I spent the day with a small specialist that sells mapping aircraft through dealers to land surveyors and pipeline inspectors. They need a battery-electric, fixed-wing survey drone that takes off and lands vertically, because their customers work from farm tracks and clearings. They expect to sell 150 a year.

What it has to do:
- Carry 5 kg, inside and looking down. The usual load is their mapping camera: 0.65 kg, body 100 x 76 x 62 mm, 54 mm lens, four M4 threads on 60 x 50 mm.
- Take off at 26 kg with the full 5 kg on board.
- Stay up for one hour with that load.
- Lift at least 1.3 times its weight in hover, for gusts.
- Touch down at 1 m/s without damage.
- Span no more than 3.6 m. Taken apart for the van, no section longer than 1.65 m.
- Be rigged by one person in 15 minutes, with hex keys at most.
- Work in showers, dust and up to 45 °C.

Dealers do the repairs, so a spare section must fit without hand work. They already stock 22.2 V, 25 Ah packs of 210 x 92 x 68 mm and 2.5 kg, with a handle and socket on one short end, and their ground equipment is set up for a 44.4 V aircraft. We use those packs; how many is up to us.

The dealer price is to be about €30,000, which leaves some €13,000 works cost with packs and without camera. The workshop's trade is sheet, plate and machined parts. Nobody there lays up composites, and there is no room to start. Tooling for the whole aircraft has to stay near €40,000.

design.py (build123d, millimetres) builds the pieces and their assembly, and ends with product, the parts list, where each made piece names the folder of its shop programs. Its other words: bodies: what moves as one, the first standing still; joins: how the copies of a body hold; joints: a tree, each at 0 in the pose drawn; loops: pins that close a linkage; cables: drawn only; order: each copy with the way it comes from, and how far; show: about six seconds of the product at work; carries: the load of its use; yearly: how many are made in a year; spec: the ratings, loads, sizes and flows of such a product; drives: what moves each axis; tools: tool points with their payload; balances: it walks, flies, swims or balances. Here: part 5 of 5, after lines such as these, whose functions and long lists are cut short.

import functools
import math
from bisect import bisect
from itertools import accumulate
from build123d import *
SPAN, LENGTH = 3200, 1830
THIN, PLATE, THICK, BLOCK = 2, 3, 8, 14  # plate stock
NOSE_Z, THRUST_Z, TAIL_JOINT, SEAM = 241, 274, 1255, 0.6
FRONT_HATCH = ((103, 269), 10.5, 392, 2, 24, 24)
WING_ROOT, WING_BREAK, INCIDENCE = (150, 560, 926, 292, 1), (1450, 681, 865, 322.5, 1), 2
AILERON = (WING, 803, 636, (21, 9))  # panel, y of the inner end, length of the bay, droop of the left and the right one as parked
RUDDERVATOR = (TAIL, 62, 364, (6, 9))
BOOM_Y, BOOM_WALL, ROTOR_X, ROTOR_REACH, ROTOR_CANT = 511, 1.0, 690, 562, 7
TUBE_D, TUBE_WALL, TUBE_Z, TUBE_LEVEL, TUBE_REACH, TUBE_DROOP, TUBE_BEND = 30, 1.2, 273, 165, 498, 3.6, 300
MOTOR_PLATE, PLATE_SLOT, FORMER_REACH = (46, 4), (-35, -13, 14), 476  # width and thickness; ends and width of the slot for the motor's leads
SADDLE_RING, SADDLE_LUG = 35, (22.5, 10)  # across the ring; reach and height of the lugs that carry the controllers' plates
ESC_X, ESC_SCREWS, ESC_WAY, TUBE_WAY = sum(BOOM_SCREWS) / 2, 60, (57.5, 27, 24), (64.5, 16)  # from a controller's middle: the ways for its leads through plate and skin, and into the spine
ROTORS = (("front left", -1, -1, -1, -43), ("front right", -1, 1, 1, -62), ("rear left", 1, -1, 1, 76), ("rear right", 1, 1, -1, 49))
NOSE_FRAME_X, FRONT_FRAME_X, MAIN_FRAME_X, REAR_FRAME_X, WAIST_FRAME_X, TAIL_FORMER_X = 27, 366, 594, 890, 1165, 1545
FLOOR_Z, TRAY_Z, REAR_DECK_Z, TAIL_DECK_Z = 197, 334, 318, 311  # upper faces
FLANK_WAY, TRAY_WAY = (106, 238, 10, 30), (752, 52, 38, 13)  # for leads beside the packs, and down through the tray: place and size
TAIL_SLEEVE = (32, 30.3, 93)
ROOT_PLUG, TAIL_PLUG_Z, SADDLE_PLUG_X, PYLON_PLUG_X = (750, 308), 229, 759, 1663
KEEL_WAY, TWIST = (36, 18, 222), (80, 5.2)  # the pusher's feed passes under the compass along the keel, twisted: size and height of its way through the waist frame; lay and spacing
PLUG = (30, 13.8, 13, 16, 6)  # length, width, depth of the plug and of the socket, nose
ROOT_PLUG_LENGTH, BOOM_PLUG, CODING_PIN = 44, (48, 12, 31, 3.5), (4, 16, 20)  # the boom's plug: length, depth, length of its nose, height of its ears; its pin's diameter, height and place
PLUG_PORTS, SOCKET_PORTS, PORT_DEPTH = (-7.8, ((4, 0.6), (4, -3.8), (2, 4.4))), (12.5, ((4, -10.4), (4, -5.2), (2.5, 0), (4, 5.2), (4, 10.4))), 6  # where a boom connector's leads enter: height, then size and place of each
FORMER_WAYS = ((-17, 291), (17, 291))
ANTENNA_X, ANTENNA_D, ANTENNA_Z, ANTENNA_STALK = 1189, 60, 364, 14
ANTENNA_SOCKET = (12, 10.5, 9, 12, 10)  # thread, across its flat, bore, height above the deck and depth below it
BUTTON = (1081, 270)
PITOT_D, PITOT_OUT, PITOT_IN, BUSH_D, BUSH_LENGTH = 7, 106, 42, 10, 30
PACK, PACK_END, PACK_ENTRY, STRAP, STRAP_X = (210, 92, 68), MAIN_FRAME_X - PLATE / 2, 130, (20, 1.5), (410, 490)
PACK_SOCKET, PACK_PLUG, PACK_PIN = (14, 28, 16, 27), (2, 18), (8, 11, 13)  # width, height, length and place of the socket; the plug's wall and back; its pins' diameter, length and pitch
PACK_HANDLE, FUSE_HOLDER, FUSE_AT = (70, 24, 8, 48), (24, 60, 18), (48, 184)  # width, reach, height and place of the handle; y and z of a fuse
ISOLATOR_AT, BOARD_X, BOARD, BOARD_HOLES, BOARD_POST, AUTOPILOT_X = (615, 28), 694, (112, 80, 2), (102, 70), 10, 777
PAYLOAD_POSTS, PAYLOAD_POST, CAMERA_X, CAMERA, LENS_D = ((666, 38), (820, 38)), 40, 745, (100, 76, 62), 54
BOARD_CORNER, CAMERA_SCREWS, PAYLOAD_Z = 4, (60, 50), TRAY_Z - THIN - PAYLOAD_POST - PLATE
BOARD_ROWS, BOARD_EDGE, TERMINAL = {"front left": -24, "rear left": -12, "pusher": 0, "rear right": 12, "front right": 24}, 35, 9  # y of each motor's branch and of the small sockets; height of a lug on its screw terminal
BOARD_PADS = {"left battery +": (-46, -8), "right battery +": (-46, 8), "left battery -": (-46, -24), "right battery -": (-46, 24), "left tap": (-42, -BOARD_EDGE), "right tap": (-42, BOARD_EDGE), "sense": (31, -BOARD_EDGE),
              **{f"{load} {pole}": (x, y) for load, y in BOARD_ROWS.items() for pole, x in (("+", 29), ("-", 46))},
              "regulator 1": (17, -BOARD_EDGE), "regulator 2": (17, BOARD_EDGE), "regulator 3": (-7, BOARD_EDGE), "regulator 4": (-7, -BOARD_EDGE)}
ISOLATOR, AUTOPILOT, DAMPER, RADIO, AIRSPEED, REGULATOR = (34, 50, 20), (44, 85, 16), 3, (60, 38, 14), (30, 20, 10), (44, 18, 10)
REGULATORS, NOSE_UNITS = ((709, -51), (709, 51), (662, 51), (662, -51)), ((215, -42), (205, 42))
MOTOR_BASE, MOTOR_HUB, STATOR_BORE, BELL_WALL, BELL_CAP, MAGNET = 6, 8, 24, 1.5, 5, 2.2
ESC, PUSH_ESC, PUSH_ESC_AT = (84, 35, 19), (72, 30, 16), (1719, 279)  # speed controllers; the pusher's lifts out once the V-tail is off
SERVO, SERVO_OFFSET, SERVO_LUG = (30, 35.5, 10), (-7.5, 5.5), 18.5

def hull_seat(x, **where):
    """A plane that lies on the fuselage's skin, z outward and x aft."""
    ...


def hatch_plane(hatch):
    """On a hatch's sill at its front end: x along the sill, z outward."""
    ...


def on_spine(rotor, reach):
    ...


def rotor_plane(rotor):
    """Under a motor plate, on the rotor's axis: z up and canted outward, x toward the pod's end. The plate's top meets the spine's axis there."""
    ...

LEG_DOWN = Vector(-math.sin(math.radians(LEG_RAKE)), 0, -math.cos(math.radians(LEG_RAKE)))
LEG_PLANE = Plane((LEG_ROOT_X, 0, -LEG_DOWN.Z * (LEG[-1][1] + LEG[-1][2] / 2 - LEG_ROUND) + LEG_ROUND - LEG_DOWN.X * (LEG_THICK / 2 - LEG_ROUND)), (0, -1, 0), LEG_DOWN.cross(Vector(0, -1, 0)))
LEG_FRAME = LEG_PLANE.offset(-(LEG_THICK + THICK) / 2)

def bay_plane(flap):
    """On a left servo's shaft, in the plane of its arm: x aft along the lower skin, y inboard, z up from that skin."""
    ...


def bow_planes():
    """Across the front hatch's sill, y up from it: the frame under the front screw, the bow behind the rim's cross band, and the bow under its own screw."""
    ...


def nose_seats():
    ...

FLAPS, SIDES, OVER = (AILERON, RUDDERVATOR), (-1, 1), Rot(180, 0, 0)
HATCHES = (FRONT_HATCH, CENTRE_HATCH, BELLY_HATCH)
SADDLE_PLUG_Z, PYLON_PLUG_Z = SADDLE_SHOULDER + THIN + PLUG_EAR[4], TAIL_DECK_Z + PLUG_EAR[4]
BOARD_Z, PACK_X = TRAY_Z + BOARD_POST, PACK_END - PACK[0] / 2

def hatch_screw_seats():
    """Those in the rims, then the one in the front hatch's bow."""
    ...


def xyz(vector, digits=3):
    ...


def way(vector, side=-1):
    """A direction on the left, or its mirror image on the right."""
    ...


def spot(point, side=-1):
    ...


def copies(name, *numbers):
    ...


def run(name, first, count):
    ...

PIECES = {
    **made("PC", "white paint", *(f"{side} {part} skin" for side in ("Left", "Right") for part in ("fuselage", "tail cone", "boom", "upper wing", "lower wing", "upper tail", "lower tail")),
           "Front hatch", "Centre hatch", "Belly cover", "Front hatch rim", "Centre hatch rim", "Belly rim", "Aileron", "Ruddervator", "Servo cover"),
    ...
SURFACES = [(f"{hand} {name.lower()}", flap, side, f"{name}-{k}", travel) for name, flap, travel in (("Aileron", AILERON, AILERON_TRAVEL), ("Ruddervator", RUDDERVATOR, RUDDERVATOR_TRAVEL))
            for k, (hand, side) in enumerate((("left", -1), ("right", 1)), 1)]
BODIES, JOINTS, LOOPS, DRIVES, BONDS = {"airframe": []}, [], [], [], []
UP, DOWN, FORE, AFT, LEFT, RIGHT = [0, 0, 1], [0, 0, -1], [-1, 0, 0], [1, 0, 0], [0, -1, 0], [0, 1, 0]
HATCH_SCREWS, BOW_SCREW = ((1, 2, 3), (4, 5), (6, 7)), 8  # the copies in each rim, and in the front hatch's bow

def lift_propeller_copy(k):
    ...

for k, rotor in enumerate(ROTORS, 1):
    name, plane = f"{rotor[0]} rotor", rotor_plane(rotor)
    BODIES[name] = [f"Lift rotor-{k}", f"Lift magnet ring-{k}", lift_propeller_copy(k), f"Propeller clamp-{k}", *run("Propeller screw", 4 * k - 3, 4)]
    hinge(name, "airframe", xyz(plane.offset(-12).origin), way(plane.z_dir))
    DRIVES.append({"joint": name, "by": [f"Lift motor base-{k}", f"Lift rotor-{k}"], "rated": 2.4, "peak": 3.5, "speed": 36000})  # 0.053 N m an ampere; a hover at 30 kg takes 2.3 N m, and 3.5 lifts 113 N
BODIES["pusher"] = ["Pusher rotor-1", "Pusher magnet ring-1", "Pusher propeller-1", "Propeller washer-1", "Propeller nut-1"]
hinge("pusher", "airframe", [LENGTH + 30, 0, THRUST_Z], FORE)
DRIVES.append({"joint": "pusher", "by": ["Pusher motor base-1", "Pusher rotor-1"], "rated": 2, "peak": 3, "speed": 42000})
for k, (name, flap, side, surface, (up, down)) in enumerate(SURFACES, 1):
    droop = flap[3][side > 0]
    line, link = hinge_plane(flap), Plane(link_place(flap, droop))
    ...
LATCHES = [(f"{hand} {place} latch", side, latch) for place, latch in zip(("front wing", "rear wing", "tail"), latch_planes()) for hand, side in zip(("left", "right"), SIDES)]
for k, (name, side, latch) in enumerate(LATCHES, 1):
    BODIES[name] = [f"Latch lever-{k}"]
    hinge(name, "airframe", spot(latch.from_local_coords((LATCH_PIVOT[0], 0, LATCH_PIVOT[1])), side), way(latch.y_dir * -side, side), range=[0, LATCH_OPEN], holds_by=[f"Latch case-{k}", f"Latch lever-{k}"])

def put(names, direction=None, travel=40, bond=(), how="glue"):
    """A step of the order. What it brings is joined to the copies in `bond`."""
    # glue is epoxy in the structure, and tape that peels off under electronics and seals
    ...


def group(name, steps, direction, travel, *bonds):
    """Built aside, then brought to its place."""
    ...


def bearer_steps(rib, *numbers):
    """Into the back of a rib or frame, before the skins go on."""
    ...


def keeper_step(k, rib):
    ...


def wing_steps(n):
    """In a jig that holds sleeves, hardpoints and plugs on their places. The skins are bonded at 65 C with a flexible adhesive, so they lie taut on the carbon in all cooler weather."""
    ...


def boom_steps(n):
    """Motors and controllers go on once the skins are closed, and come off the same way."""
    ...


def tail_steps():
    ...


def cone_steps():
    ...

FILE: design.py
def fuselage_steps():
    skins, longerons, sleeves = ["Left fuselage skin-1", "Right fuselage skin-1"], copies("Longeron", 1, 2), ["Main centre sleeve-1", "Rear centre sleeve-1"]
    frames = ["Front frame-1", "Main frame-1", "Rear frame-1", "Waist frame-1", "Joint frame-1", "Leg frame-1", "Battery floor-1", "Rear deck-1"]
    strips = ["Front keel strip-1", "Rear keel strip-1", "Crown strip-1"]
    tapes, seats, button = [f"{name} rim tape-1" for name in ("Front", "Centre", "Belly")], hatch_screw_seats(), hull_seat(BUTTON[0], z=BUTTON[1]).z_dir
    steps = [put("Keel-1"), put("Leg frame-1", way(-LEG_FRAME.y_dir), 50, "Keel-1"), put(run("Nut plate", 1, 2), way(-LEG_FRAME.z_dir), 15, "Leg frame-1"), put("Battery floor-1", UP, 20, ["Keel-1", "Leg frame-1"]),
             put("Front frame-1", FORE, 20, ["Keel-1", "Battery floor-1"]), put("Main frame-1", AFT, 20, ["Keel-1", "Battery floor-1"]), put(longerons, AFT, 20, "Main frame-1"), put("Rear frame-1", AFT, 20, longerons),
             *group("avionics tray", [put("Avionics tray-1"), put(run("Board standoff", 1, 4), UP, 15), put(run("Board screw", 1, 4), DOWN, 15), put(run("Payload post", 1, 4), DOWN, 15), put(run("Payload screw", 1, 4), UP, 15)], UP, 90,
                    *(("Avionics tray-1", name) for name in longerons)),
             put(sleeves, LEFT, 230, longerons), put("Stub rib-1", LEFT, 20, sleeves), put("Stub rib-2", RIGHT, 20, sleeves), put("Root socket-1", RIGHT, 20, "Stub rib-1"), put("Root socket-2", LEFT, 20, "Stub rib-2"),
             put("Rear deck-1", AFT, 20, "Rear frame-1"), put("Waist frame-1", DOWN, 20, "Rear deck-1"), put("Antenna socket-1", UP, 20, "Rear deck-1"), put("Joint frame-1", AFT, 20, "Rear deck-1"),
             put("Tail sleeve-1", AFT, TAIL_SLEEVE[2] + 5, ["Waist frame-1", "Joint frame-1"]), put("Socket-1", FORE, 20, "Joint frame-1"), put(strips[:2], DOWN, 30), put(strips[2], UP, 30),
             *bearer_steps("Joint frame-1", 5, 6), *bearer_steps("Stub rib-1", 7, 9), *bearer_steps("Stub rib-2", 8, 10),
             *group("left skin", [put(skins[0]), put("Arming button-1", way(button), 25), put("Button nut-1", way(-button), 25)], LEFT, 170, *((skins[0], name) for name in [*frames, *strips, "Stub rib-1"]))]
    for name, tape, hatch, numbers in zip(("Front hatch", "Centre hatch", "Belly"), tapes, HATCHES, HATCH_SCREWS):
        rim, out = f"{name} rim-1", way(hatch_plane(hatch).z_dir)
        nuts = [put(f"Hatch nut plate-{k}", way(-seats[k - 1].z_dir), 12, rim) for k in numbers]
        frame = [put("Hatch frame-1", way(-hatch_plane(hatch).z_dir), 110, rim)] if hatch is FRONT_HATCH else []
        steps += group(rim[:-2].lower(), [put(rim), *nuts, *frame, put(tape, out, 110, rim), put(f"{name} seal-1", out, 110, rim)], RIGHT, 250, (tape, skins[0]))
    screws = [seat.z_dir for seat in nose_seats()]
    return steps + [
        put("Nose frame-1", RIGHT, 60, skins[0]), put("Nose tray-1", RIGHT, 230), *(put(f"Nose tray screw-{k}", way(normal), 15) for k, normal in enumerate(screws, 1)),
        put(skins[1], RIGHT, 170, [*frames, *strips, *tapes, "Stub rib-2", "Nose frame-1", skins[0]]), *(put(f"Nose tray screw-{k}", way(normal, 1), 15) for k, normal in enumerate(screws, len(screws) + 1)),
        put("Nose bush-1", FORE, 40, ["Nose frame-1", *skins]), put("Pitot tube-1", FORE, 50, "Nose bush-1"),
        *(keeper_step(k, rib) for k, rib in enumerate(copies("Stub rib", 1, 2, 1, 2), 1)),
        put("Leg-1", LEFT, 110), put("Leg-2", RIGHT, 110), {"put": run("Leg fit bolt", 1, 2), "path": [xyz(LEG_PLANE.z_dir * 38), [0, 0, 40]]},
        *({"put": copies(name, k, k + 2), "path": [xyz(LEG_PLANE.z_dir * 32), [0, 0, 50]]} for k in (2, 1) for name in ("Leg washer", "Leg bolt")),
        *(put(f"{hand} {half} leg seal-1", direction, 40, skin) for hand, out, skin in (("Left", LEFT, skins[0]), ("Right", RIGHT, skins[1])) for half, direction in (("upper", out), ("lower", way(LEG_DOWN)))),
        put("Autopilot damper-1", UP, 70, "Avionics tray-1"), put("Autopilot-1", UP, 70, "Autopilot damper-1"), put(copies("Fuse holder", 1, 2), FORE, 20, "Front frame-1"),
        put("Power board-1", UP, 70), put(run("Board screw", 5, 4), UP, 70), put([*run("Isolator", 1, 2), *run("Regulator", 1, 4)], UP, 80, "Avionics tray-1"),
        {**put(["Radio-1", "Airspeed sensor-1"], bond="Nose tray-1"), "path": [[0, 0, 22], [70, 0, 0], [0, 0, 150]]}, put(["Antenna-1", "Antenna nut-1"], UP, 50)]


def bow_steps():
    """Into the front hatch, while it is off."""
    hatch, bow, (_, front, rear) = "Front hatch-1", "Rear hatch bow-1", bow_planes()
    return [put("Front hatch bow-1", way(-front.y_dir), 100, hatch), put(bow, way(-rear.y_dir), 100, hatch), put(f"Hatch nut plate-{BOW_SCREW}", way(rear.z_dir), 12, bow),
            *(put(f"{part}-{BOW_SCREW}", way(rear.y_dir), 15) for part in ("Sealing washer", "Hatch screw"))]


def loading_steps():
    """Latches, which are bonded in with the joints closed; then, as at the airfield, payload, batteries, hatches and propellers."""
    steps = [put([f"Latch case-{k}", f"Latch lever-{k}"], way(latch.z_dir, side), 15) for k, (_, side, latch) in enumerate(LATCHES, 1)]
    BONDS.extend([f"Latch case-{k}", seat, "glue"] for k, rib in enumerate(copies("Root rib", 1, 2, 1, 2) + copies("Joint frame", 1, 1), 1) for seat in (rib, f"Latch bearer-{k}"))
    steps += [*group("payload", [put("Camera-1"), put("Payload plate-1", UP, 15), put(run("Payload screw", 5, 4), UP, 15)], DOWN, 160), put(run("Payload screw", 9, 4), DOWN, 150)]
    for k, (tier, side) in enumerate([(tier, side) for tier in (0, 1) for side in SIDES], 1):
        steps.append({"put": [f"Battery-{k}"], "path": [[0, 0, PACK[2]]] * (1 - tier) + [[-PACK_ENTRY, 0, 0], [0, 0, 160]]})
    for name in (*copies("Cross strap", 1, 2), "Long strap-1"):
        steps.append({**put(name, bond="Main frame-1" if "Long" in name else "Battery floor-1", how="tie"), "in_place": "threaded"})
    steps += [{**put(f"Battery plug-{k}", bond=f"Battery-{k}", how="press"), "path": [[-45, 0, 0], [0, 0, 200]]} for k in range(1, 5)]
    seats = hatch_screw_seats()
    for name, hatch, numbers in zip(("Front hatch-1", "Centre hatch-1", "Belly cover-1"), HATCHES, HATCH_SCREWS):
        steps += group(name[:-2].lower(), [put(name), *(put(f"Hatch spacer-{k}", way(-seats[k - 1].z_dir), 10, name) for k in numbers), *(bow_steps() if hatch is FRONT_HATCH else [])], way(hatch_plane(hatch).z_dir), 90)
        steps += [put(f"{part}-{k}", way(seats[k - 1].z_dir), 15) for k in numbers for part in ("Sealing washer", "Hatch screw")]
    for k, rotor in enumerate(ROTORS, 1):
        below = way(-rotor_plane(rotor).z_dir)
        steps += [put(lift_propeller_copy(k), below, 20), put(f"Propeller clamp-{k}", below, 15), put(run("Propeller screw", 4 * k - 3, 4), below, 25)]
    return steps + [put(name, AFT, 55) for name in ("Pusher propeller-1", "Propeller washer-1", "Propeller nut-1")]


ORDER = [*fuselage_steps(), *cone_steps(), *tail_steps(), put(["Main joiner-1", "Rear joiner-1"], LEFT, 700), *wing_steps(1), *wing_steps(2), *boom_steps(1), *boom_steps(2), *loading_steps()]


def bends(size, *corners):
    """Points and headings along straight runs that are bent round at each corner."""
    corners = [Vector(c) for c in corners]
    runs = [b - a for a, b in zip(corners, corners[1:])]
    turns = [0, *(math.tan(math.radians(a.get_angle(b)) / 2) for a, b in zip(runs, runs[1:])), 0]
    room = [0.97 * r.length / (turns[k] + turns[k + 1] + 1e-6) for k, r in enumerate(runs)]
    through = [(corners[0], runs[0])]
    for k, (before, after) in enumerate(zip(runs, runs[1:]), 1):
        back = min(min(8 * size, room[k - 1], room[k]) * turns[k], 40)
        through += [(corners[k] - before.normalized() * back, before), (corners[k] + after.normalized() * back, after)]
    return [*through, (corners[-1], runs[-1])]


def cable(size, colour, through, side=-1):
    """As on the left, or mirrored to the right."""
    return {"d": size, "finish": f"{colour} rubber", "through": [["airframe", spot(p, side), way(v, side)] for p, v in through]}


def lead(size, colour, *corners, side=-1):
    return cable(size, colour, bends(size, *corners), side)


def pusher_feed(heads, ends, *points):
    """Plus and minus, from their own corners to their own ends; between them they are twisted round a smooth line, plus starting on its left."""
    line, (lay, spacing), feed = Edge.make_spline([Vector(p) for p in points]), TWIST, []
    steps = 4 * round(line.length / lay)
    for colour, start, head, end in zip(("red", "black"), (180, 0), heads, ends):
        twist = []
        for k in range(steps + 1):
            along = line % (k / steps)
            out = (Vector(RIGHT) - along * along.Y).normalized().rotate(Axis((0, 0, 0), along), start + 90 * k) * spacing / 2
            twist.append((line @ (k / steps) + out, along + along.cross(out) * math.tau / lay))
        feed.append(cable(5, colour, [*bends(5, *head), *twist, (end, AFT)]))
    return feed


def pad(name, up=0.0):
    """On the power board, or so far above it."""
    return Vector(BOARD_X + BOARD_PADS[name][0], BOARD_PADS[name][1], BOARD_Z + BOARD[2] + up)


def at_height(point, z):
    return point.X, point.Y, z


def over(size, colour, start, end, z, side=-1):
    """From one upright socket to another, by the height z."""
    start, end = Vector(start), Vector(end)
    return lead(size, colour, start, at_height(start, z), at_height(end, z), end, side=side)


FEEDS = (("front left +", "red", -14), ("front left -", "black", -7), ("rear left +", "red", 7), ("rear left -", "black", 14))  # terminal, colour, and contact of the root plug


def supply_leads():
    """The fixed leads run along the flanks, clear of the packs' way; unplugged, a pack's pigtails are laid down in the nose."""
    back, middle, socket, flank, leads = PACK_END - PACK[0] - PACK_SOCKET[2] - PACK_PLUG[1], -PACK[1] / 2, PLUG[3] - WING_ROOT[0], -FLANK_WAY[0], []
    minus, low, high, plus = (FLOOR_Z + tier * PACK[2] + PACK_SOCKET[3] + way * PACK_PIN[2] / 2 for tier in (0, 1) for way in (-1, 1))
    fuse, (x, y), top, drop = FRONT_FRAME_X - PLATE / 2 - FUSE_HOLDER[2], ISOLATOR_AT, TRAY_Z + ISOLATOR[2], -TRAY_WAY[1]
    for side in SIDES:
        lug, root_z = pad("left battery -", TERMINAL), ROOT_PLUG[1] - 2
        leads += [lead(6, "yellow", (back, middle, low), (back - 32, middle, low), (back - 32, 20 - FUSE_AT[0], FUSE_AT[1]), (fuse, 20 - FUSE_AT[0], FUSE_AT[1]), side=side),
                  lead(6, "yellow", (back, middle, high), (back - 45, middle, high), (back - 45, -20 - FUSE_AT[0], FUSE_AT[1]), (fuse, -20 - FUSE_AT[0], FUSE_AT[1]), side=side),
                  lead(6, "red", (back, middle, plus), (back - 22, middle, plus), (back - 22, flank, 247), (x + 8, flank, 247), (x + 8, -90, 300), (x, -84, top - 10), (x, -y - ISOLATOR[1] / 2, top - 10), side=side),
                  lead(6, "black", (back, middle, minus), (back - 20, middle, minus), (back - 20, flank, 229), (lug.X, flank, 229), (lug.X - 4, -82, lug.Z), (lug.X - 4, -40, lug.Z), lug, side=side),
                  over(6, "red", (x - 4, -8, top), pad("left battery +", TERMINAL), top + 20, side)]
        leads += [over(1.6, colour, (x + 8, -y - 7 + pin, top), pad("left tap") + (pin, 0, 0), top + 10 + pin, side) for pin, colour in ((1.5 * side, "red"), (-1.5 * side, "black"))]
        for k, (name, colour, contact) in enumerate(FEEDS):
            lug, down = pad(name, TERMINAL), TRAY_WAY[0] - 16 + 4.6 * k
            rise, row = (8, drop - 3.5) if name.startswith("rear") else (0, drop + 3.5)  # the rear motor's pair passes over the front one's
            leads.append(lead(4, colour, lug, lug + (8 - 2 * k, -8, rise), (down, row, lug.Z + rise), (down, row, root_z - rise), (ROOT_PLUG[0] + contact, socket, root_z), side=side))
    lugs, down = [pad(f"pusher {pole}", TERMINAL) for pole in "+-"], TRAY_WAY[0] + 4
    heads = [(lug, lug + (6, side * 8, 12), (down, side * (TRAY_WAY[1] + 2), lug.Z + 11), (down, side * (TRAY_WAY[1] + 2), 316), (770, side * 6, 322), (790, side * 4, 323)) for lug, side in zip(lugs, SIDES)]
    leads += pusher_feed(heads, [(TAIL_JOINT - PLUG[3], side * 5, TAIL_PLUG_Z) for side in SIDES], (806, 0, 323), (840, 0, 314), (900, 0, 262), (960, 0, 215), (1040, 0, 207), (WAIST_FRAME_X, 0, KEEL_WAY[2] - 1), (1218, 0, TAIL_PLUG_Z - 1))
    for k, (x, y) in enumerate(REGULATORS, 1):
        starts = [(pad(f"regulator {k}") + (pin, 0, 0), colour) for pin, colour in ((-1.25, "red"), (1.25, "black"))]
        leads += [over(2.2, colour, start, (start.X - 8, y, TRAY_Z + REGULATOR[2]), 360) for start, colour in starts]
    return leads


def signal_leads():
    """The autopilot's ports are on its top, under the centre hatch."""
    roof, front, rear, low = TRAY_Z + DAMPER + AUTOPILOT[2], AUTOPILOT_X - 15, AUTOPILOT_X + 15, TRAY_Z + REGULATOR[2]
    button, sensor, flank, high = hull_seat(BUTTON[0], z=BUTTON[1]), NOSE_UNITS[1][0] - AIRSPEED[0] / 2, -FLANK_WAY[0], TRAY_Z + 36
    port = lambda x, y, z=high: ((x, y, roof), (x, y, z))
    leads = [lead(3.5, "grey", *port(front + 2, -32), (front + 2, -TRAY_WAY[1], high - 4), (front + 2, -TRAY_WAY[1] + 4, 316), (front - 2, -66, ROOT_PLUG[1] + 4), (ROOT_PLUG[0], PLUG[3] - WING_ROOT[0], ROOT_PLUG[1] + 4), side=side) for side in SIDES]
    leads += [lead(3, "red", *port(front, y), (x, edge, high), (x, edge, low)) for y, x, edge in ((-22, 724, -51), (22, 724, 51), (-13, 666, -51))]
    for side, size, start in ((-1, 3, (NOSE_UNITS[0][0] + RADIO[0] / 2, -42, 234)), (1, 2.5, (sensor + AIRSPEED[0], -42, 234))):
        leads.append(lead(size, "grey", start, (272, -42, 234), (300, flank, 238), (632, flank, 238), (632, -95, 338), (670, -70, 362), (AUTOPILOT_X, -66, 350), (AUTOPILOT_X, -50, 364), *port(AUTOPILOT_X, -30, 366)[::-1], side=side))
    return leads + [
        lead(3.5, "grey", *port(rear, 0, 366), (830, 0, 366), (870, 0, 345), (920, 0, 341), (1080, 11, KEEL_WAY[2]), (WAIST_FRAME_X + 10, 11, KEEL_WAY[2]), (1215, 11, TAIL_PLUG_Z), (TAIL_JOINT - PLUG[3], 11, TAIL_PLUG_Z)),
        lead(3, "black", *port(rear, 10, 366), (830, 10, 366), (870, 10, 345), (1040, 12, 330), (1120, 13, 301), (1172, 13, 300), (ANTENNA_X, 3, REAR_DECK_Z - ANTENNA_SOCKET[4])),
        lead(2.5, "grey", *port(rear, -10, 366), (830, -10, 366), (870, -10, 345), (915, -12, 341), (1000, -26, 290), button.offset(-50).origin, button.offset(-20).origin),
        lead(3, "black", (ISOLATOR_AT[0] + 10, -ISOLATOR_AT[1] - ISOLATOR[1] / 2, 340), (ISOLATOR_AT[0] + 10, -68, 340), (720, -72, 338), (850, -74, 322), (872, -72, 268), (872, -36, 262), (960, -30, 266),
             button.offset(-48).origin - (0, 0, 3), button.offset(-20).origin - (0, 0, 3)),
        over(3, "black", *((ISOLATOR_AT[0] - 12, side * 16, TRAY_Z + ISOLATOR[2]) for side in SIDES), high - 4),
        over(2.5, "grey", pad("sense"), (front, -5, roof), high + 5),
        lead(3, "red", (656, 52, low), (656, 52, 354), (660, 80, 354), (662, 78, 262), (705, 78, 262), (705, CAMERA[1] / 2, 262)),
        lead(2.5, "grey", *port(rear, 24, 364), (850, 30, 360), (860, 40, 300), (866, 42, 262), (830, 20, 262), (CAMERA_X + CAMERA[0] / 2, 20, 262)),
        lead(4, "clear", (PITOT_IN, 0, NOSE_Z), (90, 0, NOSE_Z), (150, 37, 233), (sensor, 37, 233)),
        lead(4, "clear", (PITOT_IN - 6, PITOT_D / 2, NOSE_Z), (60, 18, NOSE_Z), (150, 47, 233), (sensor, 47, 233))]


def servo_leads(flap, side, *corners):
    """Three cores side by side."""
    bay, (x, y) = bay_plane(flap), SERVO_OFFSET
    corners = [*map(Vector, corners), *(bay.from_local_coords((x, y + SERVO[1] + out, 1)) for out in (30, 0))]
    return [lead(1.3, colour, *(p + (1.4 * k, 0, 0) for p in corners), side=side) for k, colour in enumerate(("brown", "red", "orange"), -1)]


def wing_leads(side):
    """Each lift motor has its own pair; the signals for both run between them, and the servo's above."""
    (x, z), root, socket, (height, ports) = ROOT_PLUG, -WING_ROOT[0] - PLUG[2], PLUG[1] / 2 - BOOM_Y - PORT_DEPTH, SOCKET_PORTS
    cores = [(colour, contact) for _, colour, contact in FEEDS]
    cores.insert(2, ("grey", 0))
    leads = [lead(size, colour, (x + contact, root, z), (x + contact, -220, z), (761 + 0.9 * port, -340, z), (SADDLE_PLUG_X + port, -470, SADDLE_PLUG_Z + height), (SADDLE_PLUG_X + port, socket, SADDLE_PLUG_Z + height), side=side)
             for (colour, contact), (size, port) in zip(cores, ports)]
    return leads + servo_leads(AILERON, side, (x, root, z + 4), (x, -220, z + 4), (760, -340, 314), (762, -480, 319), (762, -540, 319), (768, -660, 314), (772, -800, 316))


def boom_leads(rotor):
    """Supply and signal from the saddle plug to a controller; its phases through the spine, and down through the motor's base, clear of all that turns."""
    _, end, side = rotor[:3]
    plane, out, deck = rotor_plane(rotor), SADDLE_LUG[0] + THIN + 6, SADDLE_PLUG_Z + PLUG_PORTS[0]
    at = lambda x, y, z: (ESC_X + end * x, side * BOOM_Y + end * y, z)  # x toward the rotor, y toward the controller
    plug, (near, far) = end * (SADDLE_PLUG_X - ESC_X) - BOOM_PLUG[0] / 2, ("black", "red")[::end]
    leads = [lead(size, colour, at(-ESC[0] / 2, out, TUBE_Z + z), at(-loop, out, TUBE_Z + z), at(-loop, rise, deck), at(plug - 5, pin, deck), at(plug + PORT_DEPTH, pin, deck))
             for (size, pin), (colour, z, loop, rise) in zip(PLUG_PORTS[1], ((near, -3, 58, 10), (far, -8, 66, 5), ("grey", 1, 52, 13)))]
    for k in (-1, 0, 1):
        inside = [on_spine(rotor, reach) + offset * k - (0, 0, sag) for reach, offset, sag in ((TUBE_LEVEL + 10, Vector(0, 0, 6.2), 0), (380, plane.y_dir * 6.2, 4), (450, plane.y_dir * 4.3, 0))]
        turn = [plane.from_local_coords((-20, 4.3 * k, z)) for z in (MOTOR_PLATE[1] + 2.2, -MOTOR_BASE - 3)]
        leads.append(lead(4.2, "blue", *(at(x, y, TUBE_Z + 4.4 * k) for x, y in ((ESC[0] / 2, out), (54, out), (72, 0))), *inside, *turn))
    return leads


def tail_leads():
    plug, front, rear = TAIL_JOINT + PLUG[2], PUSH_ESC_AT[0] - PUSH_ESC[1] / 2, PUSH_ESC_AT[0] + PUSH_ESC[1] / 2
    (y, z), heads = FORMER_WAYS[0], [((plug, side * 5, TAIL_PLUG_Z), (plug + 8, side * 5, TAIL_PLUG_Z)) for side in SIDES]
    leads = pusher_feed(heads, [(front, -12, 268), (front, -6, 268)], (1300, 0, TAIL_PLUG_Z), (1348, -13, 235), (1410, -24, 258), (1480, -21, 284), (TAIL_FORMER_X, y, z - 1), (1610, -13, 280), (1680, -9, 269))
    leads.append(lead(2, "grey", (plug, -11, TAIL_PLUG_Z), (1290, -11, TAIL_PLUG_Z), (1350, -30, 246), (1410, -31, 272), (1490, y - 2, z + 5.5), (1560, y, z + 5.5), (1640, -9, 284), (front, -9, 281)))
    servo_way = ((plug, 11, TAIL_PLUG_Z), (1290, 11, TAIL_PLUG_Z), (1400, 24, 256), (1490, -y, z), (1565, -y, z), (1648, 6, 298), (PYLON_PLUG_X, 0, 298), (PYLON_PLUG_X, 0, PYLON_PLUG_Z - PLUG[2]))
    leads += [lead(1.3, colour, *((x, y + 1.4 * (k - 1.5), z) for x, y, z in servo_way)) for k, colour in enumerate(("brown", "red", "orange", "yellow"))]
    leads += [lead(4.2, "blue", (rear, -7, THRUST_Z + 6 * k), (1752, -7, THRUST_Z + 6 * k), (1800, -21.5, THRUST_Z + 4.4 * k), (LENGTH + MOTOR_BASE + 3, -21.5, THRUST_Z + 4.4 * k)) for k in (-1, 0, 1)]
    # from the shaft sensor, by the firewall's right slot and the fin core's window
    leads.append(lead(2, "grey", (rear, -7, THRUST_Z + 14), (1748, -7, THRUST_Z + 14), (1785, 8, THRUST_Z + 11), (1806, 21.5, THRUST_Z + 2.8), (LENGTH + MOTOR_BASE + 3, 21.5, THRUST_Z + 2.8)))
    top = PYLON_PLUG_Z + PLUG[3]
    return leads + [core for side in SIDES for core in servo_leads(RUDDERVATOR, side, (PYLON_PLUG_X + 3 * side, 2, top), (PYLON_PLUG_X + 3 * side, 1, top + 6), (PYLON_PLUG_X + 3 * side, -20, top + 6), (1673, -62, 347))]


# Electrics
# Main rail: two pairs of packs in series, in parallel; 44.4 V, 50 Ah, 115 A in hover. Each motor takes 66 A at its peak on packs at 39.6 V: 330 A for seconds with all five, 165 A a pair.
# Each pair has 200 A plugs, a 175 A fuse in the link between its packs, and its own 200 A contactor, so the pairs meet only behind both. All in 8 AWG silicone wire, with ring lugs on 250 A press-fit terminals.
# Each contactor has a two-core lead to a latching Micro-Fit socket on the board, which no regulator's plug fits: red is its tap, and black the 0 V of its driver and soft start.
# Stop: the latching button on the left side works both contactors by a two-core lead, and so cuts the main rail and all five motors. The autopilot lights its lamp.
# Lift motors: each has its own 80 A fuse and 180 A terminals on the power board, and a 12 AWG pair through 90 A contacts of root and boom plug to an 80 A controller; three phase leads of 12 AWG with bullet plugs; no brake or encoder.
# Pusher: an 80 A fuse and 180 A terminals, and a 10 AWG pair through the tail plug to a sealed 60 A controller that bears 80 A for 10 s; three phase leads, and one from the shaft sensor, by which it holds the blades level at zero throttle. The pair is twisted and runs along the keel, 130 below the compass.
# Avionics rail: 44.4 V, 4 A, from the tap ahead of each contactor through a 5 A diode. It is live once a pair is plugged in, with the motors dead, and outlasts the loss of a pair or a branch.
# Each regulator has a 3 A fuse in a holder on the power board.
# 5 V, 3 A from regulators 1 and 4, either of which is enough: autopilot, and from its ports radio, airspeed sensor and antenna. The radio's motor stop holds all five controllers off.
# 8 V, 10 A from regulator 2: the autopilot's servo rail; a six-core lead carries it, with the signals, to each root plug and to the tail plug, where it parts for servos and controllers.
# 12 V, 3 A from regulator 3: camera, triggered by the autopilot. A sense lead brings the rail's voltage and current from the board to the autopilot.
# The leads run in braided sleeve and are tied to each frame and rib that they pass, with slack at each unit that comes out; sleeve, ties and slack aren't drawn
CABLES = [*supply_leads(), *signal_leads(), *wing_leads(-1), *wing_leads(1), *(core for rotor in ROTORS for core in boom_leads(rotor)), *tail_leads()]


def flight(lift, push, roll, pitch):
    """Turns of the lift rotors and of the pusher so far, and the angles of the surfaces from neutral."""
    surfaces = {name: flap[3][side > 0] + (roll * side if flap is AILERON else pitch) for name, flap, side, _, _ in SURFACES}
    return {**{f"{rotor[0]} rotor": rotor[3] * lift * 360 for rotor in ROTORS}, "pusher": push * 360, **surfaces}


product = {
    "name": "Fixed-wing VTOL survey drone",
    "yearly": 150,
    "pieces": PIECES,
    "bodies": BODIES,
    "joins": BONDS,
    "joints": JOINTS,
    "loops": LOOPS,
    "drives": DRIVES,
    "tools": [{"on": "Payload plate-1", "at": [CAMERA_X, 0, PAYLOAD_Z], "payload_kg": 5}],
    "carries": [{"on": ["Payload plate-1"], "newtons": 49}],
    "balances": True,
    "order": ORDER,
    "cables": CABLES,
    "show": [{"move": flight(0, 0, 20, 25), "seconds": 0.8}, {"move": flight(0, 0, -20, -18), "seconds": 0.8}, {"move": flight(5, 0, 0, 0), "seconds": 1.6, "steady": True},
             {"move": flight(9, 4, 0, 8), "seconds": 1.2, "steady": True}, {"move": flight(9, 8, 18, 20), "seconds": 1, "steady": True}, {"move": flight(9, 12, -18, -10), "seconds": 1, "steady": True}],
    "spec": {"size": [None, SPAN, 460], "grams": 21650, "volts": 44.4,
             # peak thrust of each rotor, and the pusher's at a stand
             "loads": [*({"on": f"Motor plate-{k}", "newtons": 113, "way": way(plane.z_dir), "at": xyz(plane.origin)} for k, plane in enumerate(map(rotor_plane, ROTORS), 1)),
                       {"on": "Firewall-1", "newtons": 80, "way": FORE, "at": [LENGTH, 0, THRUST_Z]}]},
}
